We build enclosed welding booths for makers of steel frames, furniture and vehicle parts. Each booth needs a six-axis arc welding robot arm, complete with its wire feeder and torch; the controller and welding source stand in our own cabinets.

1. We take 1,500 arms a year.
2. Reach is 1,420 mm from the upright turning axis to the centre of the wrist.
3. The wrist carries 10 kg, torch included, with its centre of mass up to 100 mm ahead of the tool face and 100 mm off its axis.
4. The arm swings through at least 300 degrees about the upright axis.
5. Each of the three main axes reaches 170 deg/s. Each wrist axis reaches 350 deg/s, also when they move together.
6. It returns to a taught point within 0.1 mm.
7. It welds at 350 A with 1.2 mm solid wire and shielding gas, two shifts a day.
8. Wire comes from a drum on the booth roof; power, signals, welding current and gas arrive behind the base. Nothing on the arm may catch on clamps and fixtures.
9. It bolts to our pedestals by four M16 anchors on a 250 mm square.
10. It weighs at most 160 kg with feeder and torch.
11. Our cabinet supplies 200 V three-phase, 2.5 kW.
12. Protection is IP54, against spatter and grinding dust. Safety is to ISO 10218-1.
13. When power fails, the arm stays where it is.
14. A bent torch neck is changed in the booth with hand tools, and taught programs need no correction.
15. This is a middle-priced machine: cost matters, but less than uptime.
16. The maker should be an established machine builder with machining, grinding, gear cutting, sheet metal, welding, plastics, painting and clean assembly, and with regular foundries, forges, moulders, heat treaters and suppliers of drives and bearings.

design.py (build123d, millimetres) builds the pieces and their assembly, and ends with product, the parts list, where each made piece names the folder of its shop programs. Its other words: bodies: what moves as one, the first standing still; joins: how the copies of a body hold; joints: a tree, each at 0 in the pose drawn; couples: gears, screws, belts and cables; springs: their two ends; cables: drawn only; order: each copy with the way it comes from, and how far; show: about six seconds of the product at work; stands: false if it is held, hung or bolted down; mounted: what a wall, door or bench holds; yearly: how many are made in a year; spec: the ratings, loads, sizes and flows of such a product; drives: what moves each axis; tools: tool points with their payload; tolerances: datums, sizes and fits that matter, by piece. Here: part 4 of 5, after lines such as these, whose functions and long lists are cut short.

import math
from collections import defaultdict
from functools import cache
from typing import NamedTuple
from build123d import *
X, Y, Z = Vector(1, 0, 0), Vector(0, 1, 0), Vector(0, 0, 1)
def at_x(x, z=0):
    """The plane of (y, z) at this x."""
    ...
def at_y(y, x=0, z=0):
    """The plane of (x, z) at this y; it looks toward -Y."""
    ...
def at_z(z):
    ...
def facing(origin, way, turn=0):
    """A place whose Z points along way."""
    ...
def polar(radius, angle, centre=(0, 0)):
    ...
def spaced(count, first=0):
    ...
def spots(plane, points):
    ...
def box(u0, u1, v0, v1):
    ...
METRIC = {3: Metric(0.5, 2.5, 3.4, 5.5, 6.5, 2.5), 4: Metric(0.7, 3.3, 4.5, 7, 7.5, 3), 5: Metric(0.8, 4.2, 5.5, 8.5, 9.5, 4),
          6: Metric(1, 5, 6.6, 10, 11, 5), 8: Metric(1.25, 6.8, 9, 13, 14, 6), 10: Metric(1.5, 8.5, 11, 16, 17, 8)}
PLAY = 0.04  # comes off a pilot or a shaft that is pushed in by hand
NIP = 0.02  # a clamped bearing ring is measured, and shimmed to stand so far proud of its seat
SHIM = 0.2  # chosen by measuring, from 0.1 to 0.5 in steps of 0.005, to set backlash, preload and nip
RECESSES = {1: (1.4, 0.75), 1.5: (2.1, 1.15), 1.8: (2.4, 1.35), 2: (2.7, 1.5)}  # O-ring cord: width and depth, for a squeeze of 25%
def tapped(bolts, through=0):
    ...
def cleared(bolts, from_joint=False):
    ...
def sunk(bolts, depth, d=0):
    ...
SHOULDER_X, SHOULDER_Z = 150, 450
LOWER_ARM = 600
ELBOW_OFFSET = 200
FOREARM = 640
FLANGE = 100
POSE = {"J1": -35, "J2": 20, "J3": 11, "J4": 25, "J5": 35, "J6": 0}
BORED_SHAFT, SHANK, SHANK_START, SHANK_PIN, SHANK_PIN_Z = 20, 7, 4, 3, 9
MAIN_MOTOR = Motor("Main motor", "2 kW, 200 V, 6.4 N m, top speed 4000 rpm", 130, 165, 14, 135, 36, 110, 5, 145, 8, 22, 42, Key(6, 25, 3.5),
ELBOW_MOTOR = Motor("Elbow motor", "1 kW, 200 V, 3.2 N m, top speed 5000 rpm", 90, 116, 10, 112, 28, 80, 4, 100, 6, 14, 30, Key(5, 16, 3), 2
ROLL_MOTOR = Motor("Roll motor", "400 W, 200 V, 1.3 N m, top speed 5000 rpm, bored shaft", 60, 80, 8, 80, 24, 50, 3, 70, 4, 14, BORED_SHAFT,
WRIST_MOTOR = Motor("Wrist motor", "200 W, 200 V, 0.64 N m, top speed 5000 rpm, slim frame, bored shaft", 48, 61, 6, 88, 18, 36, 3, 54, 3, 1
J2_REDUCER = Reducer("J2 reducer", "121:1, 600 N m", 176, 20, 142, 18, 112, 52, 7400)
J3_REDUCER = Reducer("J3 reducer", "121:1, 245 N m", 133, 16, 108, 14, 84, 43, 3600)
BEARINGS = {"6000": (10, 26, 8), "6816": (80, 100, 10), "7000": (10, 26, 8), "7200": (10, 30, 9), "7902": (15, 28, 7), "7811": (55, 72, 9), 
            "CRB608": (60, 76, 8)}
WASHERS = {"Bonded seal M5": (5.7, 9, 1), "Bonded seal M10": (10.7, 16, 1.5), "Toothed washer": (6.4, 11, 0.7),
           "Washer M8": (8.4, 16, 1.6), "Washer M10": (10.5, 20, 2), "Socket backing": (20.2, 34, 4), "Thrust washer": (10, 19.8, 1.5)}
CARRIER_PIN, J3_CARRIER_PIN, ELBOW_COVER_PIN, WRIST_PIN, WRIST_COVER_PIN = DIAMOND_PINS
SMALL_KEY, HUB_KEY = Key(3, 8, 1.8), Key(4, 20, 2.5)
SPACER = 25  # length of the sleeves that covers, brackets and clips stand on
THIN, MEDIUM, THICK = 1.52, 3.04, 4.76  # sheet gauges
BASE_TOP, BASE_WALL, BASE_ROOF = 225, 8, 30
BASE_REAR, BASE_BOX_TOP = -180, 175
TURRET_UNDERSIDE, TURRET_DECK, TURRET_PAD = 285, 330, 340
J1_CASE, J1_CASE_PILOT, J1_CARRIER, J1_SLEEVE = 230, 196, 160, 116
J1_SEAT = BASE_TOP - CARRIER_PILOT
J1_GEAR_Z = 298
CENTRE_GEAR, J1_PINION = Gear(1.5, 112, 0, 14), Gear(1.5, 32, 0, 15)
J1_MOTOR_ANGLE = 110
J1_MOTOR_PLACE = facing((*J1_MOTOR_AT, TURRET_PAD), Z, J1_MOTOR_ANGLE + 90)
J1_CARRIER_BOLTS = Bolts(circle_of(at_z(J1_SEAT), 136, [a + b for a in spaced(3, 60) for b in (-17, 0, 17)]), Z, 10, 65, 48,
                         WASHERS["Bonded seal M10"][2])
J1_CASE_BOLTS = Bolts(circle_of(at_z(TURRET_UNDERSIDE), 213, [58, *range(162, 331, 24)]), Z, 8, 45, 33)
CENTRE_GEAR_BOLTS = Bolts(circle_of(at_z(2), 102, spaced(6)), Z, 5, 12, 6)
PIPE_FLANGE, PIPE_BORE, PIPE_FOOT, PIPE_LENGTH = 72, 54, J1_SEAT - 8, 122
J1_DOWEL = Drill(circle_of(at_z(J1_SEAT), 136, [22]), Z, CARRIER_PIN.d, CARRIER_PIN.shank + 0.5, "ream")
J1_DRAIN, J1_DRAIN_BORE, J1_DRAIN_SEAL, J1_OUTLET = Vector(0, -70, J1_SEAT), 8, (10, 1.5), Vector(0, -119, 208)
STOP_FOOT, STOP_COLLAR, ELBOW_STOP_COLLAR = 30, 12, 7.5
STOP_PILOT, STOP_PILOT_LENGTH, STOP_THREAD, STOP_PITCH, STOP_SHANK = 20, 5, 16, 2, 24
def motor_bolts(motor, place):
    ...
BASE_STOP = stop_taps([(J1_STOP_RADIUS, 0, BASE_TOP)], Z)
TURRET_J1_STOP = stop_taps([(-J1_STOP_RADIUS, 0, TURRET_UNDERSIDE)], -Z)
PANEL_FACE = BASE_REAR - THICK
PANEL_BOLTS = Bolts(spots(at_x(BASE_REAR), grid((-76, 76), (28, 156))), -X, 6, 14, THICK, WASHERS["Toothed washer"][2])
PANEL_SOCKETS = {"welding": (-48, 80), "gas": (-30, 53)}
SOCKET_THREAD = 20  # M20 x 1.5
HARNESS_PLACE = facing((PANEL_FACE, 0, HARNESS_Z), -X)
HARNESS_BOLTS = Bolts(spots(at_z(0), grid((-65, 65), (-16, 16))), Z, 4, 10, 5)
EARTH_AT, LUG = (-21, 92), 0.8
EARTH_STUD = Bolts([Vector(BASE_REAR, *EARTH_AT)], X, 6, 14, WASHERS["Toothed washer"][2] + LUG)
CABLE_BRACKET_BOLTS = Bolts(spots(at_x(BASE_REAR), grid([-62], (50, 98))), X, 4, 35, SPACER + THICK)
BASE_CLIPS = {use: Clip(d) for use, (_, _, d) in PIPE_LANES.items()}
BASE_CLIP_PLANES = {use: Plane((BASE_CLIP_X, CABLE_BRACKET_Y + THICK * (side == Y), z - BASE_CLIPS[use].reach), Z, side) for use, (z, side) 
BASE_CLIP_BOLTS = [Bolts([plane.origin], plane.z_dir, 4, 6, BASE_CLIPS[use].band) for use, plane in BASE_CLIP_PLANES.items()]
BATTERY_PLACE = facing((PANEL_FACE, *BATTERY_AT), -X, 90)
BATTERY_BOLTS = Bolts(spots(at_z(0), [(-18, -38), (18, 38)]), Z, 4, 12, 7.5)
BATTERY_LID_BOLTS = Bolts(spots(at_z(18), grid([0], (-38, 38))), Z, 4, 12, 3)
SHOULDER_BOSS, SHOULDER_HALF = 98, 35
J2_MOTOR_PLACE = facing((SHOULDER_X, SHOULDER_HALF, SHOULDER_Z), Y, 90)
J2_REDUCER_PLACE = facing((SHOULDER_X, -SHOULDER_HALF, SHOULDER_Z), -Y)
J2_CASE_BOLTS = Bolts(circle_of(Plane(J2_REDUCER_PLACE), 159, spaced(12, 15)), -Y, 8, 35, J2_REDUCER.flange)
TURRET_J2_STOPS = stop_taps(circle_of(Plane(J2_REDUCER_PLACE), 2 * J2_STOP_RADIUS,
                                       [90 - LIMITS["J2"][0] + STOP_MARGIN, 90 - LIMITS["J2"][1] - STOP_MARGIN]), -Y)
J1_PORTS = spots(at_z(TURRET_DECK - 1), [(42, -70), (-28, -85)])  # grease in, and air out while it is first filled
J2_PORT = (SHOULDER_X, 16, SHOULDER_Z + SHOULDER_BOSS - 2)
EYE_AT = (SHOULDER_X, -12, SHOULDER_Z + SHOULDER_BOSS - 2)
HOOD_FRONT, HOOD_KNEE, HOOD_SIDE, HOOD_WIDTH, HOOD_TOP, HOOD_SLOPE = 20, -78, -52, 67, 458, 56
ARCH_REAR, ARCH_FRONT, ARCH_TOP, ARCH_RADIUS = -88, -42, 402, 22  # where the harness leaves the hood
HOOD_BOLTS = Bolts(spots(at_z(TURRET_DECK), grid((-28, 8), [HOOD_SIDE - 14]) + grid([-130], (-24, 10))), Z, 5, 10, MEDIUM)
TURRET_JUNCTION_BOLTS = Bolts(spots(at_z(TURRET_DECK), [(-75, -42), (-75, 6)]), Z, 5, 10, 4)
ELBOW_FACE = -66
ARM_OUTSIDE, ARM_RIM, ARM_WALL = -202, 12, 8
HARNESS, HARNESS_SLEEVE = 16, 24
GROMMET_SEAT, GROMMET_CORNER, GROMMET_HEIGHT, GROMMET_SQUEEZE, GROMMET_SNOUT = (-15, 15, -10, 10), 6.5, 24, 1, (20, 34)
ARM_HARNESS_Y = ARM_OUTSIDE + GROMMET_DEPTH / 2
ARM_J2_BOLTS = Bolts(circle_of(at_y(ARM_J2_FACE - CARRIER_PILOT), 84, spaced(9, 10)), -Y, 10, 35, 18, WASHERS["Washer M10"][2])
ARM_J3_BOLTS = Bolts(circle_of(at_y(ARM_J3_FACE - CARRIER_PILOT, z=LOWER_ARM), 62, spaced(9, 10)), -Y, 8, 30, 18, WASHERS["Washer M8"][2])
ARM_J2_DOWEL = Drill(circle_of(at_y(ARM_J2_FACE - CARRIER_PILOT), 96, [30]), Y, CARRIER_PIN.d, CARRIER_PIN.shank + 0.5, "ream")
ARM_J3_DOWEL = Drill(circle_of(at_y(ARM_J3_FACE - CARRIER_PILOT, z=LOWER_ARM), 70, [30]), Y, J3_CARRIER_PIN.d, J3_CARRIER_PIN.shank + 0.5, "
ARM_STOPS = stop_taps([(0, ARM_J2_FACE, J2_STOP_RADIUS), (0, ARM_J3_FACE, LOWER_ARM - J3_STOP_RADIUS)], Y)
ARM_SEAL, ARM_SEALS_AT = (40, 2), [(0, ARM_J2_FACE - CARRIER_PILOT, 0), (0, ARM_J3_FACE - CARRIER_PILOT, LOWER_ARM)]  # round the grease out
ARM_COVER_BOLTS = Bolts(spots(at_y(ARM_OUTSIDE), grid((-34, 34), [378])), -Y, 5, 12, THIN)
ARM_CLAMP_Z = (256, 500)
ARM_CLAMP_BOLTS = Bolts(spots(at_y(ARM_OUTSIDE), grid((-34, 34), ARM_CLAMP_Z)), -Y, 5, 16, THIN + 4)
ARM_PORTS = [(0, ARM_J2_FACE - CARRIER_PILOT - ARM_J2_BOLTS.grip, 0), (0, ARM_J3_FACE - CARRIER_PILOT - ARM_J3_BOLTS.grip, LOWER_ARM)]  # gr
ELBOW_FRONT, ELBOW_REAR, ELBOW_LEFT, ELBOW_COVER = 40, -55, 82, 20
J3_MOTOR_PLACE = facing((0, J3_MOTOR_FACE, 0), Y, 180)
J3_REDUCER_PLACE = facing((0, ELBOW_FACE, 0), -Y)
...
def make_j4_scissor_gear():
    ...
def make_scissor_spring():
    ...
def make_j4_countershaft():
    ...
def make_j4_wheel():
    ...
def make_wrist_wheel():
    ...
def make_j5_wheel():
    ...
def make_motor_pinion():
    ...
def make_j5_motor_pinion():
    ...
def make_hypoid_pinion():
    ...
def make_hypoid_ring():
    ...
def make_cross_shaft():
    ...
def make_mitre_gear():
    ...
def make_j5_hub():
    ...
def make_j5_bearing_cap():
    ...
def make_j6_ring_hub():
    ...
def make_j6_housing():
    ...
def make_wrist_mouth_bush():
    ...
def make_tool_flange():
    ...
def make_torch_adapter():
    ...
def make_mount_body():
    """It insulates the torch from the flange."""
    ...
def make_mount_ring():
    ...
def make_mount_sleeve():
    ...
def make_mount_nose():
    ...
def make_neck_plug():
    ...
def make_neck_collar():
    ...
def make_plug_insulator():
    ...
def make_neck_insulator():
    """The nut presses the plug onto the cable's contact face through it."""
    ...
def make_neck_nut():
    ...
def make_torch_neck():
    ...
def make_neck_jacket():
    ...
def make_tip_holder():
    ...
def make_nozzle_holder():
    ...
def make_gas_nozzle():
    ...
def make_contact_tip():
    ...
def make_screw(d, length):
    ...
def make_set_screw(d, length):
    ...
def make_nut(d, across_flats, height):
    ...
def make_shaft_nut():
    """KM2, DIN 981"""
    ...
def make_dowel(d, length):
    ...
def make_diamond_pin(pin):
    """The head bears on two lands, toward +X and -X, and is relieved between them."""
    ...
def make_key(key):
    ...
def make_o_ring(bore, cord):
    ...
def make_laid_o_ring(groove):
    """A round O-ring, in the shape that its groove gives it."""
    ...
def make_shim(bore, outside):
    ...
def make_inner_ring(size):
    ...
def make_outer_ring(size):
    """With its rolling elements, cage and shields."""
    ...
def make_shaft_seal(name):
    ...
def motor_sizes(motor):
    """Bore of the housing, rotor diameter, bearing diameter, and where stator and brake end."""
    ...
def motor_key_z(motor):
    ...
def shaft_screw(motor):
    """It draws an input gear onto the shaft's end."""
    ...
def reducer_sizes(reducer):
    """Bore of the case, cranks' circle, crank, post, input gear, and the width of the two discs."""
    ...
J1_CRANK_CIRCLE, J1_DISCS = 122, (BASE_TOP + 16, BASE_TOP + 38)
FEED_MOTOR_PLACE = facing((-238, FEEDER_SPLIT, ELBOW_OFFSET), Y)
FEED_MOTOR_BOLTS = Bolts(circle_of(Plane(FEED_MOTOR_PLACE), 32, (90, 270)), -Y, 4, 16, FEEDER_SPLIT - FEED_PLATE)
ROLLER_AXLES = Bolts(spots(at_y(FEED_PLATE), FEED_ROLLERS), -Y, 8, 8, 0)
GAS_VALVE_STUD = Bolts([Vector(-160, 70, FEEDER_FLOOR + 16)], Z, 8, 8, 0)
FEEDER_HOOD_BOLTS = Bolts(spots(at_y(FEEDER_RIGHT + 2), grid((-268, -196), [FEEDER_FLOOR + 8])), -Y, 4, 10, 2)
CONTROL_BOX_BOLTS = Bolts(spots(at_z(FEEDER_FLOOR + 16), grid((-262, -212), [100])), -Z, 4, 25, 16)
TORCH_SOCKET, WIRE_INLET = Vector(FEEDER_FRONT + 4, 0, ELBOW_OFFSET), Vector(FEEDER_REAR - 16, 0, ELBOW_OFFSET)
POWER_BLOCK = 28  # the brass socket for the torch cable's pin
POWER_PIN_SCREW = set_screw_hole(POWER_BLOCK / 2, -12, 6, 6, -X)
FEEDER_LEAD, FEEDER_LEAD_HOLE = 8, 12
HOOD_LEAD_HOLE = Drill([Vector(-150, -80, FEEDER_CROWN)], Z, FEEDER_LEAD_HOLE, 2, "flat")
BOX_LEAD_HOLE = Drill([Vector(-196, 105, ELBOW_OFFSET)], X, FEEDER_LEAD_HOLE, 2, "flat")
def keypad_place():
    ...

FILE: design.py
def make_harness_socket():
    """Bulkhead housing with its insert and locking lever."""
    with BuildPart() as housing:
        extrude(rounded(box(-70, 70, -21.5, 21.5), 4), HARNESS_BOLTS.grip)
        extrude(rounded(box(-60, 60, -21.5, 21.5), 5), 29)
        add(pad(at_z(29), rounded(box(-56, 56, -18, 18), 2), -10), mode=Mode.SUBTRACT)
        add(pad(at_z(-14), rounded(box(-52, 52, -16, 16), 2), 41))
        add(pad(at_z(14), rounded(box(-62.2, 62.2, -34, 5), 2) - rounded(box(-59.7, 59.7, -28, 10)), 8))
        with Locations(HARNESS_BOLTS.spots):
            Cylinder(METRIC[4].clearance / 2, 60, mode=Mode.SUBTRACT)
        machine(sunk(HARNESS_BOLTS, 25))
    return housing.part


def make_ring_terminal():
    with BuildPart() as lug:
        extrude(belt([(0, 0, 5.5), (10, 0, 2)]), LUG)
        add(facing((8, 0, 2.6), X) * ring(0, 5.6, 0, 12, 0.3))
        Hole(3.2)
    return lug.part


def make_gas_inlet():
    return turned(section_of(steps(-12, (SOCKET_THREAD, 0), (26, 4), (13, 22)), steps(-12, (6, 22))))


def make_battery_box():
    with BuildPart() as case:
        extrude(rounded(box(-28, 28, -46, 46), 5), 18)
        add(pad(at_z(3), rounded(box(-25.25, 25.25, -29.5, 29.5)), 15), mode=Mode.SUBTRACT)
        add(ring(5, 11.5, -6, 0))  # bushes the lead's hole in the plate
        machine(sunk(BATTERY_BOLTS, 11), cleared(BATTERY_BOLTS), tapped(BATTERY_LID_BOLTS))
    return case.part


def make_battery_lid():
    with BuildPart() as lid:
        add(pad(at_z(18), rounded(box(-28, 28, -46, 46), 5), 3, edge=1))
        machine(cleared(BATTERY_LID_BOLTS))
    return lid.part


def make_cell():
    return turned(section_of(steps(0, (14.5, 49.5), (5.5, 50.5))))


def make_junction(bolts, width, height):
    """The cores run through it uncut, from trunk to branches; it has a foot for two screws."""
    half = (bolts.spots[1] - bolts.spots[0]).length / 2
    with BuildPart() as junction:
        extrude(rounded(box(-half - 6, half + 6, -8, 8), 3), bolts.grip)
        add(pad(at_z(0), rounded(box(6 - half, half - 6, -width / 2, width / 2), 4), height, edge=2))
        with GridLocations(2 * half, 0, 2, 1):
            Hole(METRIC[bolts.d].clearance / 2)
    return junction.part


def junction_place(bolts):
    return Plane((bolts.spots[0] + bolts.spots[1]) / 2, bolts.spots[1] - bolts.spots[0], Z).location


SUPPLY_HOSE, CLAMP_HALF = 40, 16


def make_hose_clamp():
    r = SUPPLY_HOSE / 2 + 0.5
    with BuildPart() as clamp:
        side = [(42, 0, 0), (42, 4, 0), (r + 6, 4, 2), (r + 6, 2 * r + 8, 14)]
        add(pad(at_y(CLAMP_HALF), rounded(side + [(-x, z, radius) for x, z, radius in side[::-1]]), 2 * CLAMP_HALF))
        add(pad(at_y(CLAMP_HALF), disc(2 * r, (0, r + 2)), 2 * CLAMP_HALF), mode=Mode.SUBTRACT)
        with GridLocations(68, 0, 2, 1):
            Hole(METRIC[5].clearance / 2)
    return clamp.part


def make_clip(clip, screw=4):
    with BuildPart() as band:
        add(facing(clip.middle, Y) * ring(clip.d, clip.d + 2 * clip.band, -clip.width / 2, clip.width / 2))
        extrude(rounded(box(-1.25 * screw, clip.reach, -clip.width / 2, clip.width / 2), 2), clip.band)
        Hole(METRIC[screw].clearance / 2)
    return band.part


def make_cable_tie(bundle):
    """It is drawn tight round this outline; its head stands toward +X."""
    head = bundle.bounding_box().max.X + TIE_BAND / 2
    with BuildPart() as tie:
        with BuildSketch():
            add(bundle)
            offset(amount=TIE_BAND)
            add(bundle, mode=Mode.SUBTRACT)
        extrude(amount=TIE_WIDTH / 2, both=True)
        add(pad(at_x(head), rounded(box(-4, 4, -4, 4), 1), 5, edge=0.5))
    return tie.part


def make_tab_tie(sleeve):
    """It holds a sleeve to a sheet tab."""
    return make_cable_tie(belt([(0, 0, sleeve / 2), *[((sleeve + MEDIUM) / 2, side * (TIE_TAB / 2 - 1), 1.8) for side in (-1, 1)]]))


def make_harness_grommet():
    """Its snout keeps the harness off the ends of trough and cover."""
    with BuildPart() as grommet:
        add(pad(at_y(GROMMET_HEIGHT / 2), rounded(box(*GROMMET_SEAT), GROMMET_CORNER), GROMMET_HEIGHT))
        add(pad(at_z(0), disc(GROMMET_SNOUT[0]), GROMMET_SNOUT[1], edge=1))
        Hole(HARNESS / 2)
    return grommet.part


def make_lead_grommet():
    return turned(section_of(steps(-4, (14, -2), (FEEDER_LEAD_HOLE, 0), (16, 2)), steps(-4, (FEEDER_LEAD, 2))), 0.5)


def make_hole_plug(hole):
    with BuildPart() as plug:
        add(pad(at_z(0), disc(hole + 3), 2, edge=1.5))
        add(pad(at_z(0), disc(hole + 0.3), -4, edge=1))
    return plug.part


def make_grommet_strip():
    """It grips the edge of the hood's arch"""
    def arch(grow):
        left, right, foot = ARCH_REAR - grow, ARCH_FRONT + grow, TURRET_DECK + 10
        return rounded([(left, foot), (right, foot), (right, ARCH_TOP + grow, ARCH_RADIUS + grow), (left, ARCH_TOP + grow, ARCH_RADIUS + grow)])
    with BuildPart() as strip:
        add(pad(at_y(HOOD_SIDE + MEDIUM + 1.2), arch(5) - arch(-1.2), MEDIUM + 2.4))
        add(pad(at_y(HOOD_SIDE + MEDIUM - 0.15), arch(6) - arch(0), MEDIUM - 0.3), mode=Mode.SUBTRACT)
    return strip.part


def make_spacer():
    return ring(4.3, 8, 0, SPACER)


def make_insulating_bush():
    return turned(section_of(steps(-4, (8.8, 0), (14, 2)), steps(-4, (6.2, 2))))



FRAME = {"base": Rot(0, 0, 90)}
FRAME["turret"] = FRAME["base"] * Rot(0, 0, POSE["J1"])
FRAME["lower arm"] = FRAME["turret"] * Pos(SHOULDER_X, 0, SHOULDER_Z) * Rot(0, POSE["J2"], 0)
FRAME["elbow"] = FRAME["lower arm"] * Pos(0, 0, LOWER_ARM) * Rot(0, POSE["J3"], 0)
FRAME["forearm"] = FRAME["elbow"] * Pos(0, 0, ELBOW_OFFSET) * Rot(POSE["J4"], 0, 0)
FRAME["head"] = FRAME["forearm"] * Pos(FOREARM, 0, 0) * Rot(0, POSE["J5"], 0)
FRAME["flange"] = FRAME["head"] * Rot(POSE["J6"], 0, 0) * ALONG_X
TORCH = Pos(0, 0, FLANGE)
NECK_PLACE = TORCH * Rot(0, 0, -90)
NOZZLE_PLACE = NECK_PLACE * Pos(0, 0, NECK_KNEE) * Rot(0, NECK_ANGLE, 0)


def meshed(turn, driver, follower, line):
    """The follower's turn at which its gap meets the driver's tooth; line runs from the driver to it."""
    return line + 180 + (180 - (turn - line) * driver.teeth) / follower.teeth


HYPOID_RATIO = RING_TEETH / PINION_STARTS
COUNTER_TURN = meshed(POSE["J4"] + SCISSOR_TURN / 2, J4_GEAR, J4_PINION, COUNTER_ANGLE)
PINION_TURNS = {"J5": HYPOID_RATIO * POSE["J5"], "J6": 180 - HYPOID_RATIO * (POSE["J5"] + POSE["J6"])}
FRAME["J1 input"] = FRAME["turret"]
FRAME["J1 rotor"] = FRAME["turret"] * facing(J1_MOTOR_PLACE.position, Z, meshed(0, CENTRE_GEAR, J1_PINION, J1_MOTOR_ANGLE))
FRAME["J2 rotor"] = FRAME["turret"] * J2_MOTOR_PLACE
FRAME["J3 rotor"] = FRAME["elbow"] * J3_MOTOR_PLACE
FRAME["J4 countershaft"] = FRAME["elbow"] * facing((0, *COUNTER_AT), X, COUNTER_TURN)
FRAME["J4 rotor"] = FRAME["elbow"] * facing(J4_MOTOR_PLACE.position, -X, -meshed(COUNTER_TURN, J4_WHEEL, J5_MOTOR_PINION, J4_MOTOR_ANGLE))
FRAME["J6 cross shaft"] = FRAME["head"] * Rot(0, POSE["J6"], 0) * facing((0, 0, 0), -Y)
for axis, turn in PINION_TURNS.items():
    FRAME[f"{axis} pinion"] = FRAME["forearm"] * facing((FOREARM, *PINIONS_AT[axis]), X, turn)
    FRAME[f"{axis} rotor"] = FRAME["forearm"] * facing(WRIST_MOTOR_PLACES[axis].position, -X, -meshed(turn, *WRIST_STAGES[axis], WRIST_MOTOR_ANGLES[axis]))


def point(body, local):
    return [round(v, 3) for v in (FRAME[body] * Pos(Vector(local))).position]


def direction(body, local):
    return [round(v, 6) for v in (FRAME[body] * Pos(Vector(local).normalized())).position - FRAME[body].position]


# ---------------------------------------------------------------- copies, in their order of assembly

PLACES, BODIES, JOINS, SCREWS, DOWELS = defaultdict(list), {body: [] for body in FRAME}, [], set(), set()


def copy_of(piece, body, place=Location(), into=None, how="press"):
    PLACES[piece].append(FRAME[body] * place)
    name = f"{piece}-{len(PLACES[piece])}"
    BODIES[body].append(name)
    if into:
        JOINS.append([name, into, how])
    return name


def step(names, body, way, travel):
    return {"put": names, "from": direction(body, way), "travel": travel} if way is not None else {"put": names}


def by_way_of(fitting, body, *moves):
    """The step, with several straight moves from its place outward."""
    return {"put": fitting["put"], "path": [[round(v * move.length, 3) for v in direction(body, move)] for move in moves]}


def put(piece, body, way=None, place=Location(), travel=80, **join):
    return step([copy_of(piece, body, place, **join)], body, way, travel)


def put_at(piece, body, where, way, travel=40, **join):
    return step([copy_of(piece, body, facing(p, way), **join) for p in where], body, way, travel)


def screws(bolts, body, place=Location()):
    SCREWS.add((bolts.d, bolts.length))
    bolts = seen_from(place.inverse(), bolts)
    return put_at(f"Screw M{bolts.d}x{bolts.length}", body, [p + bolts.way * (bolts.grip + bolts.washer) for p in bolts.spots], bolts.way, bolts.length + 2)


def screws_on(washer, bolts, body):
    return [put_at(washer, body, [p + bolts.way * bolts.grip for p in bolts.spots], bolts.way, bolts.length), screws(bolts, body)]


def o_ring(bore, cord, body, face, into, way=None, travel=20):
    """It lies in a recess that goes from a joint face along into, and comes from way, or else by the recess's mouth."""
    return put(f"O-ring {bore}x{cord}", body, way or -into, facing(Vector(face) + into * RECESSES[cord][1] / 2, into), travel)


def laid_o_ring(name, groove, body):
    return put(name, body, groove.way, Pos(groove.way * -RECESSES[groove.cord][1] / 2) * groove.plane.location, 10)


def group(name, body, way, travel, *members):
    return [{"group": name, "steps": list(members)}, step([f"@{name}"], body, way, travel)]


def bearing(size, body, shaft_body, at, way, shaft=None, travel=60, housing=None):
    """It comes from way and stops with its far side at this point. A ring is pressed onto the shaft or into the housing that is named; else it slides."""
    place = facing(at, way)
    names = [copy_of(f"Bearing {size} outer ring", body, place, housing),
             copy_of(f"Bearing {size} inner ring", shaft_body, FRAME[shaft_body].inverse() * FRAME[body] * place, shaft)]
    return step(names, body, way, travel)


def dowels(d, length, body, where, way, depth, into):
    """They are pressed so deep into a joint face that looks toward way."""
    DOWELS.add(f"{d}x{length}")
    return put_at(f"Dowel {d}x{length}", body, [p - way * depth for p in where], way, length + 2, into=into)


def diamond_pin(pin, body, centre, at, way, into):
    """Its lands stand square to the line from the centre of what locates the joint."""
    return put(pin.name, body, way, Plane(at, way.cross(at - centre), way).location, pin.length + 2, into=into)


def pin_pair(pin, body, where, way, into):
    """A round dowel and a diamond pin, which go in whatever their holes' distance scatters."""
    return [dowels(pin.d, pin.length, body, where[:1], way, pin.shank, into), diamond_pin(pin, body, *where, way, into)]


def tie(piece, body, plane, **join):
    return put(piece, body, place=plane.location, **join) | {"in_place": "tied"}


def seal(name, body, mouth, way, housing):
    return put(name, body, way, facing(mouth, -way), 30, into=housing)


def stop(body, at, way, collar=STOP_COLLAR, buffered=False):
    stud = put_at("Stop block" if collar == STOP_COLLAR else "Elbow stop block", body, [at], way, STOP_SHANK + 2)
    return [stud, put_at("Stop buffer", body, [at + way * collar], way, into=stud["put"][0])] if buffered else [stud]


def stops(taps, body):
    return [stop(body, at, taps.way)[0] for at in taps.spots]


def servo(motor, axis, body, place):
    names = [copy_of(f"{motor.name} {part}", body, place) for part in ("housing", "stator", "brake")]
    names += [copy_of(f"{motor.name} bearing", body, place * Pos(0, 0, z)) for z in (2, motor_sizes(motor)[4])]
    return names + [copy_of(f"{motor.name} rotor", f"{axis} rotor")]


def encoder(motor, body, place):
    return [copy_of(f"{motor.name} encoder {part}", body, place) for part in ("board", "cap")]


def pilot_o_ring(motor, body, place):
    ahead = -Plane(place).z_dir
    return o_ring(motor.pilot, motor.cord, body, place.position, ahead, ahead, 50)


def put_key(key, body, shaft, z):
    return put(f"Key {key.width}x{key.length}", body, X, key_place(key, shaft, z), 8)


def main_drive(motor, axis, body, place):
    rotor = f"{axis} rotor"
    if axis == "J1":
        hub = Pos(0, 0, -motor.shaft_length)
        gear = [put("J1 pinion", rotor, -Z, hub), put_at("Set screw M6x6", rotor, [(keyway_reach(motor.key, motor.shaft) + 5.8, 0, 26 - motor.shaft_length)], X)]
    else:
        gear = [put(f"{axis} reducer input", rotor, -Z), screws(shaft_screw(motor), rotor)]
    return [*group(f"{axis} motor", body, Plane(place).z_dir, 100, {"put": servo(motor, axis, body, place) + encoder(motor, body, place)}, pilot_o_ring(motor, body, place),
                   put_key(motor.key, rotor, motor.shaft, motor_key_z(motor)), *gear),
            screws(motor_bolts(motor, place), body)]


def small_drive(motor, axis, body, place, pinion="Motor pinion"):
    """The pinion is pressed in before the motor gets its encoder, with the shaft's rear end on the anvil, so that the bearings take no force."""
    rotor, unit = f"{axis} rotor", servo(motor, axis, body, place)
    shaft = unit[-1]
    return [*group(f"{axis} motor", body, -X, 50, {"put": unit}, put(pinion, rotor, -Z, Rot(180, 0, 0), into=shaft),
                   dowels(SHANK_PIN, motor.shaft, rotor, [Vector(motor.shaft / 2, 0, -SHANK_PIN_Z)], X, motor.shaft, shaft),
                   step(encoder(motor, body, place), rotor, Z, 20), pilot_o_ring(motor, body, place)),
            screws(motor_bolts(motor, place), body)]


def reducer_unit(name, case_body, carrier_body, case_place, carrier_place, bearings, discs, crank_circle):
    names = [copy_of(f"{name} case", case_body, case_place), copy_of(f"{name} carrier", carrier_body, carrier_place)]
    names += [copy_of(f"{name} main bearing", case_body, case_place * Pos(0, 0, z)) for z in bearings]
    names += [copy_of(f"{name} disc", carrier_body, carrier_place * Pos(0, 0, z)) for z in discs]
    names += [copy_of(f"{name} crank", carrier_body, carrier_place * Pos(*polar(crank_circle / 2, angle))) for angle in spaced(3)]
    return names


def arm_reducer(reducer, body, place, carrier_place):
    _, circle, _, _, _, discs = reducer_sizes(reducer)
    unit = reducer_unit(reducer.name, body, "lower arm", place, carrier_place, (-8, discs), (0.5, discs / 2 + 0.5), circle)
    return group(f"{reducer.name} with O-ring", body, -Y, 60, {"put": unit}, put(f"O-ring {reducer.body - 3}x2", body, Y, place * Pos(0, 0, -reducer.spigot / 2), 15))


def needle_bearing(body, shaft_body, at, housing):
    place = facing(at, -X)
    return step([copy_of("Needle bearing cup", body, place, housing),
                 copy_of("Needle bearing needles", shaft_body, FRAME[shaft_body].inverse() * FRAME[body] * place)], body, -X, 120)


def hypoid_pinion(axis, number):
    body, (y, z) = f"{axis} pinion", PINIONS_AT[axis]
    return group(f"{axis} pinion shaft", "forearm", -X, 150, put("Hypoid pinion", body),
                 *[bearing("7200", "forearm", body, (WRIST_FACE + x, y, z), -X, f"Hypoid pinion-{number}") for x in (THRUST_PAIR, THRUST_PAIR / 2)])


def screwed_in(members):
    """The J5 pinion is turned into the teeth of its ring."""
    members[-1] |= {"lead": PINION_STARTS * HYPOID_PITCH, "at": point("J5 pinion", (0, 0, 0))}
    return members


def wrist_wheel(axis, wheel):
    body = f"{axis} pinion"
    return [put(wheel, body, -Z, Pos(0, 0, PINION_KEY_Z - 5), 30), put_at("Nut M8", body, [(0, 0, PINION_KEY_Z - 5)], -Z, 15)]


def panel_socket(piece, body, at, way, thickness):
    return [put_at(piece, body, [at], way), put_at("Socket nut", body, [Vector(at) - way * thickness], -way, 14)]


J2_CARRIER_PLACE = facing((0, -SHOULDER_HALF, 0), -Y)
J3_CARRIER_PLACE = facing((0, ELBOW_FACE, LOWER_ARM), -Y)
J5_RING_PLACE = facing((0, RING_BACK, 0), -Y)
J6_RING_BACK = RING_BACK - 2 * WRIST_MIDDLE
WELDING_PLACE = facing((PANEL_FACE, *PANEL_SOCKETS["welding"]), -X)
SPRING_PLACES = [ALONG_X * Rot(0, 0, angle + SCISSOR_TURN / 2) * facing((SPRING_RADIUS, -SPRING_FITTED / 2, J4_GEAR.z1), Y) for angle in SPRING_ANGLES]

# Screws, set screws and shaft nuts go in with medium thread locker, plugs with thread sealant, O-rings with grease.
# The connector plate and the covers of both arms go on with a bead of liquid gasket.
ORDER = [
    # J1
    put("Base", "base"), *stop("base", *BASE_STOP.spots, Z, buffered=True), put_at("Plug", "base", [J1_OUTLET], -Y), o_ring(*J1_DRAIN_SEAL, "base", J1_DRAIN, -Z),
    put("Cable pipe", "base", Z, Pos(0, 0, PIPE_FOOT), into="Base-1"), o_ring(67, 2, "base", (0, 0, J1_SEAT), -Z, travel=130),
    put("Pipe liner", "base", Z, Pos(0, 0, PIPE_FOOT + PIPE_LENGTH), LINER_LENGTH + 10, into="Cable pipe-1"),
    diamond_pin(CARRIER_PIN, "base", Vector(), *J1_DOWEL.spots, Z, "Base-1"),
    step(reducer_unit("J1 reducer", "turret", "base", Location(), Location(), (BASE_TOP + 6, J1_DISCS[1] + 2), (J1_DISCS[0] + 0.5, J1_DISCS[1] - 10.5), J1_CRANK_CIRCLE)
         + [copy_of("J1 reducer input", "J1 input")], "base", Z, 140),
    *screws_on("Bonded seal M10", J1_CARRIER_BOLTS, "base"), o_ring(J1_CASE_PILOT, 2, "turret", (0, 0, TURRET_UNDERSIDE), Z, Z, 70),
    put("Centre gear", "J1 input", Z, Pos(0, 0, J1_GEAR_Z)), screws(CENTRE_GEAR_BOLTS, "J1 input", Pos(0, 0, J1_GEAR_Z)),
    bearing("6816", "turret", "J1 input", (0, 0, J1_GEAR_Z + 16), Z, "Centre gear-1"),
    *group("turret with seal", "turret", Z, 80, put("Turret", "turret"),
           put("Pipe seal", "turret", -Z, facing((0, 0, 333.3), -Z), into="Turret-1"),
           *stops(TURRET_J1_STOP, "turret"), *stops(TURRET_J2_STOPS, "turret")),
    screws(J1_CASE_BOLTS, "turret"), put_at("Plug", "turret", [*J1_PORTS, J2_PORT], Z), put_at("Eye bolt", "turret", [EYE_AT], Z),
    *main_drive(MAIN_MOTOR, "J1", "turret", J1_MOTOR_PLACE),
    put("Turret junction", "turret", Z, junction_place(TURRET_JUNCTION_BOLTS)), screws(TURRET_JUNCTION_BOLTS, "turret"),
    *group("hood with strip", "turret", Z, 150, put("Cable hood", "turret"), put("Grommet strip", "turret", -Z, into="Cable hood-1", how="clamp")),
    screws(HOOD_BOLTS, "turret"),
    # J2
    *arm_reducer(J2_REDUCER, "turret", J2_REDUCER_PLACE, J2_CARRIER_PLACE), screws(J2_CASE_BOLTS, "turret"),
    *main_drive(MAIN_MOTOR, "J2", "turret", J2_MOTOR_PLACE),

    *group("lower arm with stops", "lower arm", -Y, 60, put("Lower arm", "lower arm"),
           *stop("lower arm", ARM_STOPS.spots[0], Y, buffered=True), *stop("lower arm", ARM_STOPS.spots[1], Y, ELBOW_STOP_COLLAR, buffered=True),
           diamond_pin(CARRIER_PIN, "lower arm", Vector(), *ARM_J2_DOWEL.spots, Y, "Lower arm-1"),
           diamond_pin(J3_CARRIER_PIN, "lower arm", Z * LOWER_ARM, *ARM_J3_DOWEL.spots, Y, "Lower arm-1"),
           *[o_ring(*ARM_SEAL, "lower arm", at, -Y) for at in ARM_SEALS_AT]),
    *screws_on("Washer M10", ARM_J2_BOLTS, "lower arm"), put_at("Plug", "lower arm", ARM_PORTS, -Y),
    # J3
    *group("elbow with J3", "elbow", Y, 60, put("Elbow housing", "elbow"), *stop("elbow", *ELBOW_STOP.spots, -Y, ELBOW_STOP_COLLAR),
           *arm_reducer(J3_REDUCER, "elbow", J3_REDUCER_PLACE, J3_CARRIER_PLACE), screws(J3_CASE_BOLTS, "elbow"),
           *main_drive(ELBOW_MOTOR, "J3", "elbow", J3_MOTOR_PLACE), put_at("Plug", "elbow", [J3_PORT], -X)),
    *screws_on("Washer M8", ARM_J3_BOLTS, "lower arm"),
    put("Elbow junction", "elbow", Z, junction_place(ELBOW_JUNCTION_BOLTS)), screws(ELBOW_JUNCTION_BOLTS, "elbow"),
    # J4
    put("Thrust washer", "elbow", -X, facing((COUNTER_END, *COUNTER_AT), X), 100),
    needle_bearing("elbow", "J4 countershaft", (COUNTER_END, *COUNTER_AT), "Elbow housing-1"),
    *group("J4 shaft", "forearm", -X, 120, put("J4 gear shaft", "forearm", place=ALONG_X),
           step([copy_of("Scissor spring", "forearm", place) for place in SPRING_PLACES], "forearm", X, 50),
           put("J4 scissor gear", "forearm", X, ALONG_X * Rot(0, 0, SCISSOR_TURN))),
    bearing("7816", "elbow", "forearm", (J4_FRONT_SHOULDER, 0, ELBOW_OFFSET), X, "J4 gear shaft-1", housing="Elbow housing-1"),
    seal("J4 front seal", "elbow", (ELBOW_FRONT - 0.3, 0, ELBOW_OFFSET), X, "Elbow housing-1"), put("J4 sleeve", "forearm", X, ALONG_X),
    o_ring(80, 1.5, "forearm", (FOREARM_ROOT, 0, 0), X, X),
    *group("forearm with dowel", "forearm", X, 80, put("Forearm", "forearm"), dowels(4, 10, "forearm", [Vector(J4_SHAFT_END, *FOREARM_DOWEL)], -X, 5, "Forearm-1")),
    *screws_on("Bonded seal M5", FOREARM_BOLTS, "forearm"),
    *group("countershaft", "elbow", -X, 100, put("J4 countershaft", "J4 countershaft"), put_key(HUB_KEY, "J4 countershaft", WHEEL_BORE, COUNTER_KEY_Z),
           put("J4 wheel", "J4 countershaft", -Z, Pos(0, 0, ELBOW_REAR), into="J4 countershaft-1"),
           bearing("6000", "elbow", "J4 countershaft", (ELBOW_REAR, *COUNTER_AT), -X, "J4 countershaft-1")),
    *pin_pair(ELBOW_COVER_PIN, "elbow", ELBOW_DOWELS, -X, "Elbow housing-1"),
    *group("cover with shim", "elbow", -X, 40, put("Elbow cover", "elbow"), laid_o_ring("Elbow cover O-ring", ELBOW_GROOVE, "elbow"),
           put_at("Shim 19x26", "elbow", [(ELBOW_REAR - BEARINGS["6000"][2] - SHIM, *COUNTER_AT)], X)),
    screws(ELBOW_COVER_BOLTS, "elbow"), bearing("7811", "elbow", "forearm", (J4_REAR_SHOULDER, 0, ELBOW_OFFSET), -X, "J4 gear shaft-1", housing="Elbow cover-1"),
    seal("J4 rear seal", "elbow", (COVER_BACK, 0, ELBOW_OFFSET), -X, "Elbow cover-1"),
    # The thread locker also seals the nut against the oil.
    put("J4 nut", "forearm", -X, ALONG_X), put_at("Set screw M4x4", "forearm", [(J4_NUT_SCREW, -J4_THREAD / 2 - 4, 0)], -Y), put("J4 mouth bush", "forearm", -X, ALONG_X),
    *small_drive(ROLL_MOTOR, "J4", "elbow", J4_MOTOR_PLACE, "J5 motor pinion"),
    put_at("Plug", "elbow", [J4_FILLER], -X), put_at("Plug", "elbow", [J4_VENT], Z),
    step([copy_of(piece, "elbow", facing(J4_GLASS, Y)) for piece in ("Sight glass", "Sight glass window")], "elbow", Y, 20),
    # J5 and J6
    *group("wrist", "forearm", X, 140, put("Wrist housing", "forearm"),
           *[needle_bearing("forearm", f"{axis} pinion", (NEEDLE_END, *at), "Wrist housing-1") for axis, at in PINIONS_AT.items()],
           bearing("CRB608", "forearm", "head", (FOREARM, RING_BACK, 0), Y), o_ring(76, 1.5, "forearm", (FOREARM, WRIST_INNER, 0), Y, Y),
           put_at("Shim 71x76", "forearm", [(FOREARM, J5_BEARING, 0)], Y), put_at("Shim 60x65", "head", [(0, J5_BEARING, 0)], Y),
           put("J5 bearing cap", "forearm", Y, J5_CAP_PLACE), screws(CAP_BOLTS, "forearm"),
           seal("J5 seal", "forearm", (FOREARM, CAP_FACE - 0.3, 0), Y, "J5 bearing cap-1"),
           *group("hub with dowels", "head", Y, 80, put("J5 hub", "head", place=J5_HUB_PLACE),
                  *pin_pair(WRIST_PIN, "head", spots(at_y(HUB_FACE), HEAD_DOWELS), Y, "J5 hub-1"), dowels(4, 10, "head", spots(at_y(RING_BACK), [RING_DOWEL]), -Y, 5, "J5 hub-1")),
           bearing("7902", "head", "J6 cross shaft", (0, HUB_FACE - 3, 0), -Y, "Cross shaft-1"),
           # Two shims of one thickness carry the ring inside and outside its screws
           put("Shim 32x38", "head", -Y, J5_RING_PLACE), put("Shim 52x65", "head", -Y, J5_RING_PLACE),
           put("Hypoid ring", "head", -Y, J5_RING_PLACE), screws(RING_BOLTS, "head", J5_RING_PLACE),
           put_at("Shim 15x21", "J6 cross shaft", [(0, 0, 42)], -Z), put("Cross shaft", "J6 cross shaft", -Z), put_at("Shim 15x21", "J6 cross shaft", [(0, 0, 49)], Z, 60),
           by_way_of(put_key(HUB_KEY, "J6 cross shaft", 15, CROSS_KEY_Z), "J6 cross shaft", X * 3, Z * 50),
           *group("ring hub with dowel", "J6 cross shaft", Z, 80, put("J6 ring hub", "J6 cross shaft"),
                  dowels(4, 10, "J6 cross shaft", spots(at_z(J6_RING_SEAT), [J6_RING_DOWEL]), Z, 5, "J6 ring hub-1")),
           put_at("Shaft nut", "J6 cross shaft", [(0, 0, CROSS_NUT_Z)], Z), bearing("7000", "forearm", "J6 cross shaft", (FOREARM, WRIST_OUTER, 0), -Y, "Cross shaft-1"),
           put_at("Shim 24x30", "forearm", spots(at_x(WRIST_FACE + THRUST_PAIR + SHIM), PINIONS_AT.values()), -X),
           *screwed_in(hypoid_pinion("J5", 1)), *hypoid_pinion("J6", 2),
           put("Hypoid ring", "J6 cross shaft", Z, Pos(0, 0, J6_RING_BACK) * Rot(180, 0, 0)),
           screws(J6_RING_BOLTS, "J6 cross shaft", Pos(0, 0, J6_RING_SEAT)),
           *pin_pair(WRIST_COVER_PIN, "forearm", WRIST_COVER_DOWELS, -Y, "Wrist housing-1"),
           *group("wrist cover with shim", "forearm", -Y, 30, put("Wrist cover", "forearm"), o_ring(84, 1.8, "forearm", (FOREARM, WRIST_OUTER, 0), -Y),
                  put_at("Shim 19x26", "forearm", [(FOREARM, WRIST_OUTER - 8 - SHIM, 0)], Y)),
           screws(WRIST_COVER_BOLTS, "forearm"), put_at("Plug", "forearm", WRIST_COVER_PORTS, -Y),
           step([copy_of(piece, "forearm", facing(WRIST_GLASS, -Y)) for piece in ("Sight glass", "Sight glass window")], "forearm", -Y, 20),
           *group("head with seals", "head", Y, 80, put("Wrist head", "head"), o_ring(75, 1.5, "head", (0, HUB_FACE, 0), Y),
                  put("J6 rear seal", "head", X, facing((HEAD_FLOOR - 4.3, 0, 0), X), into="Wrist head-1"),
                  put("Wrist mouth bush", "head", -X, ALONG_X), screws(WRIST_MOUTH_BOLTS, "head")),
           screws(HEAD_BOLTS, "head"),
           *group("J6 cartridge", "head", X, 60, put("J6 housing", "head", place=ALONG_X),
                  put_at("Shim 71x76", "head", [(J6_SHOULDER + NIP, 0, 0)], -X),
                  bearing("CRB608", "head", "flange", (J6_BEARING + 8, 0, 0), -X), o_ring(76, 1.5, "head", (HEAD_FRONT, 0, 0), X),
                  seal("Wrist seal", "head", (J6_END - 0.3, 0, 0), X, "J6 housing-1"), put_at("Shim 60x65", "flange", [(0, 0, J6_SHOULDER + NIP - SHIM)], Z),
                  *group("flange with dowels", "flange", Z, 80, put("Tool flange", "flange"), *pin_pair(WRIST_PIN, "flange", FLANGE_DOWELS, -Z, "Tool flange-1")),
                  o_ring(58, 1, "flange", (0, 0, 58), Z), put("Mitre gear", "flange", -Z), screws(FLANGE_BOLTS, "flange")),
           screws(J6_BOLTS, "head"), put_at("Plug", "head", *seen_from(ALONG_X.inverse(), J6_PORT)[:2]),
           *[put_key(SMALL_KEY, f"{axis} pinion", 10, PINION_KEY_Z) for axis in PINIONS_AT],
           put("Bearing retainer", "forearm", -X), screws(RETAINER_BOLTS, "forearm"), *wrist_wheel("J5", "J5 wheel"), *wrist_wheel("J6", "Wrist wheel"),
           dowels(5, 45, "forearm", spots(at_x(WRIST_FACE), WRIST_DOWELS), -X, 7, "Wrist housing-1"),
           *group("gear case with O-ring", "forearm", -X, 80, put("Wrist gear case", "forearm"), laid_o_ring("Gear case O-ring", GEAR_CASE_GROOVE, "forearm")),
           screws(GEAR_CASE_BOLTS, "forearm"),
           *small_drive(WRIST_MOTOR, "J5", "forearm", WRIST_MOTOR_PLACES["J5"], "J5 motor pinion"), *small_drive(WRIST_MOTOR, "J6", "forearm", WRIST_MOTOR_PLACES["J6"]),
           put_at("Plug", "forearm", [WRIST_INLET, WRIST_OUTLET], Z)),
    by_way_of(screws(WRIST_BOLTS._replace(spots=WRIST_BOLTS.spots[:2]), "forearm"), "forearm", X * 52, Y * -40),
    screws(WRIST_BOLTS._replace(spots=WRIST_BOLTS.spots[2:]), "forearm"),
    # Covers and sockets
    put("Cable clip 12", "forearm", -Y, FOREARM_CLIP_PLANE.location), screws(FOREARM_CLIP_BOLT, "forearm"),
    put("Forearm side cover", "forearm", -Y, travel=20), screws(SIDE_COVER_BOLTS, "forearm"),
    put("Forearm inner cover", "forearm", Y), screws(INNER_COVER_BOLTS, "forearm"),
    put_at("Small hole plug", "lower arm", ARM_TOOLING.spots, Y, into="Lower arm-1"),
    step([copy_of("Harness grommet", "lower arm", facing((0, ARM_HARNESS_Y, z), way)) for z, way in zip(ARM_CLAMP_Z, (-Z, Z))], "lower arm", -Y, 40),
    put("Arm cover", "lower arm", -Y), screws(ARM_COVER_BOLTS, "lower arm"),
    put_at("Hose clamp", "lower arm", [(0, ARM_OUTSIDE - THIN, z) for z in ARM_CLAMP_Z], -Y), screws(ARM_CLAMP_BOLTS, "lower arm"),
    put("Lead clip", "elbow", -Y, LEAD_CLIP_PLANE.location, 15), screws(CLIP_BOLT, "elbow"),
    put_at("Spacer", "elbow", WRIST_CLIP_BOLT.spots, -X), put("Cable clip 12", "elbow", -X, WRIST_CLIP_PLANE.location), screws(WRIST_CLIP_BOLT, "elbow"),
    put("Motor guard", "elbow", X, travel=160), screws(GUARD_BOLTS, "elbow"),
    put_at("Spacer", "elbow", MOTOR_HOOD_BOLTS.spots + SOCKET_BOX_BOLTS.spots, Y),
    put("Motor hood", "elbow", Y), screws(MOTOR_HOOD_BOLTS, "elbow"),
    put_at("Hole plug", "elbow", HOOD_SPARE_HOLE.spots, Y, into="Motor hood-1"), put_at("Small hole plug", "elbow", HOOD_SMALL_SPARE_HOLE.spots, X, into="Motor hood-1"),
    *group("tool socket box", "elbow", Y, 40, put("Socket box", "elbow"),
           put("Tool socket", "elbow", -Y), screws(TOOL_SOCKET_BOLTS, "elbow")),
    screws(SOCKET_BOX_BOLTS, "elbow"),
    *[tie("Sleeve tie", "elbow", plane) for plane in SLEEVE_TIES], tie("Tab tie", "elbow", Plane(TAB_TIE_AT, Y, Z), into="Motor guard-1", how="tie"),
    put("Harness bracket", "elbow", X, travel=20), screws(HARNESS_BRACKET_BOLTS, "elbow"), tie("Harness tie", "elbow", HARNESS_TIE, into="Harness bracket-1", how="tie"),
    # The trunks end in the socket's potted modules, which go down the pipe one by one and then clip into its frame.
    *group("connector panel", "base", -X, 70, put("Connector plate", "base"),
           # The toothed washers bite through the paint, and bond the earth stud to the plate and the plate to the base.
           put_at("Toothed washer", "base", EARTH_STUD.spots, X), put("Ring terminal", "base", X, facing(EARTH_STUD.spots[0] + X * (EARTH_STUD.grip - LUG), X)),
           screws(EARTH_STUD, "base"), put_at("Toothed washer", "base", [(PANEL_FACE, *EARTH_AT)], -X),
           put_at("Nut M6", "base", [(PANEL_FACE - PANEL_BOLTS.washer, *EARTH_AT)], -X),
           put("Harness socket", "base", -X, HARNESS_PLACE), screws(HARNESS_BOLTS, "base", HARNESS_PLACE),
           *panel_socket("Gas inlet", "base", (PANEL_FACE, *PANEL_SOCKETS["gas"]), -X, THICK),
           step([copy_of(piece, "base", WELDING_PLACE) for piece in ("Welding socket", "Welding socket shell")], "base", -X, 40),
           *[put_at(piece, "base", [(BASE_REAR + x, *PANEL_SOCKETS["welding"])], X, 14) for piece, x in (("Socket backing", 0), ("Socket nut", WASHERS["Socket backing"][2]))],
           put_at("Spacer", "base", CABLE_BRACKET_BOLTS.spots, X), put("Cable bracket", "base", X), screws(CABLE_BRACKET_BOLTS, "base"),
           *[put(f"Cable clip {BASE_CLIPS[use].d}", "base", plane.z_dir, plane.location, 15) for use, plane in BASE_CLIP_PLANES.items()],
           *[screws(bolts, "base") for bolts in BASE_CLIP_BOLTS],
           put("Battery box", "base", -X, BATTERY_PLACE), screws(BATTERY_BOLTS, "base", BATTERY_PLACE),
           *[put("Cell", "base", -X, BATTERY_PLACE * facing((-25.25 * side, 14.7 * (k - 1.5), 10.25), X * side)) for k, side in enumerate((1, -1, 1, -1))],
           put("Battery lid", "base", -X, BATTERY_PLACE), screws(BATTERY_LID_BOLTS, "base", BATTERY_PLACE)),
    *screws_on("Toothed washer", PANEL_BOLTS, "base"),
    # Wire feeder
    put("Feeder bracket", "elbow", -X), screws(BRACKET_BOLTS, "elbow"), put("Feeder insulator", "elbow", -X, travel=170),
    *group("feeder", "elbow", -X, 250, {"put": [copy_of("Feeder chassis", "elbow"), copy_of("Feeder power block", "elbow", facing(TORCH_SOCKET, X))]},
           put("Feed motor", "elbow", Y, FEED_MOTOR_PLACE), screws(FEED_MOTOR_BOLTS, "elbow"),
           put_at("Feed roller", "elbow", ROLLER_AXLES.spots, -Y), put_at("Gas valve", "elbow", GAS_VALVE_STUD.spots, Z),
           step([copy_of("Feeder control box", "elbow"), copy_of("Feeder keypad", "elbow", keypad_place(), "Feeder control box-1", "glue")], "elbow", Y, 120),
           screws(CONTROL_BOX_BOLTS, "elbow"), put_at("Lead grommet", "elbow", BOX_LEAD_HOLE.spots, X, 15, into="Feeder control box-1", how="snap")),
    put_at("Insulating bush", "elbow", [p - Z * (INSULATOR + THICK) for p in FEEDER_BOLTS.spots], -Z), screws(FEEDER_BOLTS, "elbow"),
    # Torch
    dowels(4, 20, "flange", TOOL_DOWEL, Z, 6, "Tool flange-1"),
    put("Torch adapter", "flange", Z, TORCH), put("Mount body", "flange", Z, TORCH), screws(TOOL_BOLTS, "flange"),
    # The torch cable is fed pin first through mount, wrist, jacket and forearm, with J5 straight.
    put_at("Torch cable pin", "elbow", [TORCH_SOCKET], X, 520), put_at("Set screw M6x6", "elbow", [TORCH_SOCKET + (POWER_PIN_SCREW.spots[0].Z, PLAY / 2 - POWER_BLOCK / 2, 0)], -Y),
    put("Feeder hood", "elbow", -Y, travel=130), screws(FEEDER_HOOD_BOLTS, "elbow"), put_at("Lead grommet", "elbow", HOOD_LEAD_HOLE.spots, Z, into="Feeder hood-1", how="snap"),
    put("Torch cable end", "flange", Z, TORCH), put("Plug insulator", "flange", Z, TORCH),
    put("Mount ring", "flange", Z, TORCH, 150), put("Mount sleeve", "flange", Z, TORCH, 140), put("Mount nose", "flange", Z, TORCH),
    put_at("Set screw M6x10", "flange", [(38 / 2 + 10, 0, FLANGE + NOSE_SCREW_Z)], X),
    put_at("Set screw M4x4", "flange", [(0, (66 - 0.1) / 2 + 4, FLANGE + SLEEVE_SCREW_Z)], Y), put_at("Hole plug", "flange", [MOUNT_CAP + Z * FLANGE], Y, into="Mount body-1"),
    # The tip holder is silver brazed to the straight conductor; the plug is soft soldered, which leaves the copper hard at the root.
    # Sleeve and jacket are then threaded on over the tip holder, and the three tubes are bent together.
    *group("neck", "flange", Z, 60, put("Torch neck", "flange", place=NECK_PLACE),
           put("Tip holder", "flange", Plane(NOZZLE_PLACE).z_dir, NOZZLE_PLACE, into="Torch neck-1", how="solder"),
           put("Neck plug", "flange", -Z, TORCH, into="Torch neck-1", how="solder"),
           put("Neck sleeve", "flange", place=NECK_PLACE) | {"along": "Torch neck-1"},
           put("Neck jacket", "flange", place=NECK_PLACE) | {"along": "Neck sleeve-1"},
           *[put(piece, "flange", -Z, TORCH) for piece in ("Neck nut", "Neck insulator", "Neck collar")],
           put("O-ring 11.5x1.5", "flange", -Z, TORCH * Pos(0, 0, 143), 10),
           *[put(piece, "flange", Plane(NOZZLE_PLACE).z_dir, NOZZLE_PLACE) for piece in ("Nozzle holder", "Contact tip", "Gas nozzle")]),
]


def copies(piece, shape):
    return [place * shape for place in PLACES[piece]]


if __name__ == "__main__":
    assembly = Compound(children=[
        *copies("Base", make_base()),  # Base
        *copies("Turret", make_turret()),  # Turret
        *copies("Lower arm", make_lower_arm()),  # Lower arm
        *copies("Elbow housing", make_elbow_housing()),  # Elbow housing
        *copies("Elbow cover", make_elbow_cover()),  # Elbow cover
        *copies("Forearm", make_forearm()),  # Forearm
        *copies("Wrist housing", make_wrist_housing()),  # Wrist housing
        *copies("Wrist cover", make_wrist_cover()),  # Wrist cover
        *copies("Wrist head", make_wrist_head()),  # Wrist head
        *copies("Wrist gear case", make_wrist_gear_case()),  # Wrist gear case
        *copies("J5 bearing cap", make_j5_bearing_cap()),  # J5 bearing cap
        *copies("Arm cover", make_arm_cover()),  # Arm cover
        *copies("Harness bracket", make_harness_bracket()),  # Harness bracket
        *copies("Motor hood", make_motor_hood()),  # Motor hood
        *copies("Socket box", make_socket_box()),  # Socket box
        *copies("Forearm side cover", make_forearm_side_cover()),  # Forearm side cover
        *copies("Forearm inner cover", make_forearm_inner_cover()),  # Forearm inner cover
        *copies("Cable hood", make_cable_hood()),  # Cable hood
        *copies("Motor guard", make_motor_guard()),  # Motor guard
        *copies("Connector plate", make_connector_plate()),  # Connector plate
        *copies("Cable bracket", make_cable_bracket()),  # Cable bracket
        *copies("Bearing retainer", make_bearing_retainer()),  # Bearing retainer
        *copies("Feeder bracket", make_feeder_bracket()),  # Feeder bracket
        *copies("Centre gear", make_centre_gear()),  # Centre gear
        *copies("J1 pinion", make_j1_pinion()),  # J1 pinion
        *copies("J4 gear shaft", make_j4_gear_shaft()),  # J4 gear shaft
        *copies("J4 sleeve", make_j4_sleeve()),  # J4 sleeve
        *copies("J4 nut", make_j4_nut()),  # J4 nut
        *copies("J4 scissor gear", make_j4_scissor_gear()),  # J4 scissor gear
        *copies("Scissor spring", make_scissor_spring()),  # Scissor spring
        *copies("J4 countershaft", make_j4_countershaft()),  # J4 countershaft
        *copies("J4 wheel", make_j4_wheel()),  # J4 wheel
        *copies("Motor pinion", make_motor_pinion()),  # Motor pinion
        *copies("Wrist wheel", make_wrist_wheel()),  # Wrist wheel
        *copies("J5 motor pinion", make_j5_motor_pinion()),  # J5 motor pinion
        *copies("J5 wheel", make_j5_wheel()),  # J5 wheel
        *copies("Hypoid pinion", make_hypoid_pinion()),  # Hypoid pinion
        *copies("Hypoid ring", make_hypoid_ring()),  # Hypoid ring
        *copies("Cross shaft", make_cross_shaft()),  # Cross shaft
        *copies("Mitre gear", make_mitre_gear()),  # Mitre gear
        *copies("J5 hub", make_j5_hub()),  # J5 hub
        *copies("J6 ring hub", make_j6_ring_hub()),  # J6 ring hub
        *copies("Tool flange", make_tool_flange()),  # Tool flange
        *copies("Cable pipe", make_cable_pipe()),  # Cable pipe
        *copies("Pipe liner", make_pipe_liner()),  # Pipe liner
        *copies("J4 mouth bush", make_j4_mouth_bush()),  # J4 mouth bush
        *copies("Wrist mouth bush", make_wrist_mouth_bush()),  # Wrist mouth bush
        *copies("Stop block", make_stop_block()),  # Stop block
        *copies("Elbow stop block", make_elbow_stop_block()),  # Elbow stop block

        *copies("Stop buffer", make_stop_buffer()),  # Stop buffer
        *copies("J6 housing", make_j6_housing()),  # J6 housing
        *copies("Feeder insulator", make_feeder_insulator()),  # Feeder insulator
        *copies("Mount body", make_mount_body()),  # Mount body
        *copies("Plug insulator", make_plug_insulator()),  # Plug insulator
        *copies("Neck insulator", make_neck_insulator()),  # Neck insulator
        *copies("Nozzle holder", make_nozzle_holder()),  # Nozzle holder
        *copies("Torch adapter", make_torch_adapter()),  # Torch adapter
        *copies("Mount nose", make_mount_nose()),  # Mount nose
        *copies("Mount ring", make_mount_ring()),  # Mount ring
        *copies("Mount sleeve", make_mount_sleeve()),  # Mount sleeve
        *copies("Neck plug", make_neck_plug()),  # Neck plug
        *copies("Neck collar", make_neck_collar()),  # Neck collar
        *copies("Tip holder", make_tip_holder()),  # Tip holder
        *copies("Neck nut", make_neck_nut()),  # Neck nut
        *copies("Torch neck", make_torch_neck()),  # Torch neck
        *copies("Neck jacket", make_neck_jacket()),  # Neck jacket
        *copies("Gas nozzle", make_gas_nozzle()),  # Gas nozzle
        *copies("Contact tip", make_contact_tip()),  # Contact tip
        *copies("Screw M3x6", make_screw(3, 6)),  # Screw M3x6
        *copies("Screw M3x10", make_screw(3, 10)),  # Screw M3x10
        *copies("Screw M3x12", make_screw(3, 12)),  # Screw M3x12
        *copies("Screw M4x6", make_screw(4, 6)),  # Screw M4x6
        *copies("Screw M4x10", make_screw(4, 10)),  # Screw M4x10
        *copies("Screw M4x12", make_screw(4, 12)),  # Screw M4x12
        *copies("Screw M4x14", make_screw(4, 14)),  # Screw M4x14
        *copies("Screw M4x16", make_screw(4, 16)),  # Screw M4x16
        *copies("Screw M4x25", make_screw(4, 25)),  # Screw M4x25
        *copies("Screw M4x35", make_screw(4, 35)),  # Screw M4x35
        *copies("Screw M4x40", make_screw(4, 40)),  # Screw M4x40
        *copies("Screw M5x10", make_screw(5, 10)),  # Screw M5x10
        *copies("Screw M5x12", make_screw(5, 12)),  # Screw M5x12
        *copies("Screw M5x16", make_screw(5, 16)),  # Screw M5x16
        *copies("Screw M5x25", make_screw(5, 25)),  # Screw M5x25
        *copies("Screw M5x50", make_screw(5, 50)),  # Screw M5x50
        *copies("Screw M5x65", make_screw(5, 65)),  # Screw M5x65
        *copies("Screw M6x12", make_screw(6, 12)),  # Screw M6x12
        *copies("Screw M6x14", make_screw(6, 14)),  # Screw M6x14
        *copies("Screw M6x20", make_screw(6, 20)),  # Screw M6x20
        *copies("Screw M6x30", make_screw(6, 30)),  # Screw M6x30
        *copies("Screw M8x20", make_screw(8, 20)),  # Screw M8x20
        *copies("Screw M8x30", make_screw(8, 30)),  # Screw M8x30
        *copies("Screw M8x35", make_screw(8, 35)),  # Screw M8x35
        *copies("Screw M8x45", make_screw(8, 45)),  # Screw M8x45
        *copies("Screw M10x35", make_screw(10, 35)),  # Screw M10x35
        *copies("Screw M10x65", make_screw(10, 65)),  # Screw M10x65
        *copies("Set screw M4x4", make_set_screw(4, 4)),  # Set screw M4x4
        *copies("Set screw M6x6", make_set_screw(6, 6)),  # Set screw M6x6
        *copies("Set screw M6x10", make_set_screw(6, 10)),  # Set screw M6x10
        *copies("Dowel 3x10", make_dowel(3, 10)),  # Dowel 3x10
        *copies("Dowel 3x14", make_dowel(3, 14)),  # Dowel 3x14
        *copies("Dowel 4x10", make_dowel(4, 10)),  # Dowel 4x10
        *copies("Dowel 4x20", make_dowel(4, 20)),  # Dowel 4x20
        *copies("Dowel 5x16", make_dowel(5, 16)),  # Dowel 5x16
        *copies("Dowel 5x45", make_dowel(5, 45)),  # Dowel 5x45
        *copies("Diamond pin 3x10", make_diamond_pin(WRIST_COVER_PIN)),  # Diamond pin 3x10
        *copies("Diamond pin 4x10", make_diamond_pin(WRIST_PIN)),  # Diamond pin 4x10
        *copies("Diamond pin 5x16", make_diamond_pin(ELBOW_COVER_PIN)),  # Diamond pin 5x16
        *copies("Diamond pin 6x18", make_diamond_pin(J3_CARRIER_PIN)),  # Diamond pin 6x18
        *copies("Diamond pin 8x20", make_diamond_pin(CARRIER_PIN)),  # Diamond pin 8x20
        *copies("Nut M6", make_nut(6, 10, 5.2)),  # Nut M6
        *copies("Nut M8", make_nut(8, 13, 4)),  # Nut M8
        *copies("Shaft nut", make_shaft_nut()),  # Shaft nut
        *copies("O-ring 67x2", make_o_ring(67, 2)),  # O-ring 67x2
        *copies("O-ring 196x2", make_o_ring(196, 2)),  # O-ring 196x2
        *copies("O-ring 110x2", make_o_ring(110, 2)),  # O-ring 110x2
        *copies("O-ring 139x2", make_o_ring(139, 2)),  # O-ring 139x2
        *copies("O-ring 40x2", make_o_ring(40, 2)),  # O-ring 40x2
        *copies("O-ring 105x2", make_o_ring(105, 2)),  # O-ring 105x2
        *copies("O-ring 80x2", make_o_ring(80, 2)),  # O-ring 80x2
        *copies("O-ring 80x1.5", make_o_ring(80, 1.5)),  # O-ring 80x1.5
        *copies("O-ring 10x1.5", make_o_ring(10, 1.5)),  # O-ring 10x1.5
        *copies("O-ring 50x1", make_o_ring(50, 1)),  # O-ring 50x1
        *copies("O-ring 76x1.5", make_o_ring(76, 1.5)),  # O-ring 76x1.5
        *copies("O-ring 84x1.8", make_o_ring(84, 1.8)),  # O-ring 84x1.8
        *copies("O-ring 75x1.5", make_o_ring(75, 1.5)),  # O-ring 75x1.5
        *copies("O-ring 58x1", make_o_ring(58, 1)),  # O-ring 58x1
        *copies("O-ring 36x1", make_o_ring(36, 1)),  # O-ring 36x1
        *copies("O-ring 11.5x1.5", make_o_ring(11.5, 1.5)),  # O-ring 11.5x1.5
        *copies("Elbow cover O-ring", make_laid_o_ring(ELBOW_GROOVE)),  # Elbow cover O-ring
        *copies("Gear case O-ring", make_laid_o_ring(GEAR_CASE_GROOVE)),  # Gear case O-ring
        *copies("Shim 15x21", make_shim(15, 21)),  # Shim 15x21
        *copies("Shim 19x26", make_shim(19, 26)),  # Shim 19x26
        *copies("Shim 32x38", make_shim(RING_BORE, 38)),  # Shim 32x38
        *copies("Shim 52x65", make_shim(52, 65)),  # Shim 52x65
        *copies("Shim 24x30", make_shim(24, 30)),  # Shim 24x30
        *copies("Shim 60x65", make_shim(60, 65)),  # Shim 60x65
        *copies("Shim 71x76", make_shim(71, 76)),  # Shim 71x76
        *copies("Key 3x8", make_key(SMALL_KEY)),  # Key 3x8
        *copies("Key 4x20", make_key(HUB_KEY)),  # Key 4x20
        *copies("Key 6x25", make_key(MAIN_MOTOR.key)),  # Key 6x25
        *copies("Key 5x16", make_key(ELBOW_MOTOR.key)),  # Key 5x16
        *copies("Pipe seal", make_shaft_seal("Pipe seal")),  # Pipe seal
        *copies("J4 front seal", make_shaft_seal("J4 front seal")),  # J4 front seal
        *copies("J4 rear seal", make_shaft_seal("J4 rear seal")),  # J4 rear seal
        *copies("J5 seal", make_shaft_seal("J5 seal")),  # J5 seal
        *copies("Wrist seal", make_shaft_seal("Wrist seal")),  # Wrist seal
        *copies("J6 rear seal", make_shaft_seal("J6 rear seal")),  # J6 rear seal
        *copies("Bearing 6000 outer ring", make_outer_ring("6000")),  # Bearing 6000 outer ring
        *copies("Bearing 6000 inner ring", make_inner_ring("6000")),  # Bearing 6000 inner ring
        *copies("Bearing 7200 outer ring", make_outer_ring("7200")),  # Bearing 7200 outer ring
        *copies("Bearing 7200 inner ring", make_inner_ring("7200")),  # Bearing 7200 inner ring
        *copies("Bearing 7000 outer ring", make_outer_ring("7000")),  # Bearing 7000 outer ring
        *copies("Bearing 7000 inner ring", make_inner_ring("7000")),  # Bearing 7000 inner ring
        *copies("Bearing 7902 outer ring", make_outer_ring("7902")),  # Bearing 7902 outer ring
        *copies("Bearing 7902 inner ring", make_inner_ring("7902")),  # Bearing 7902 inner ring
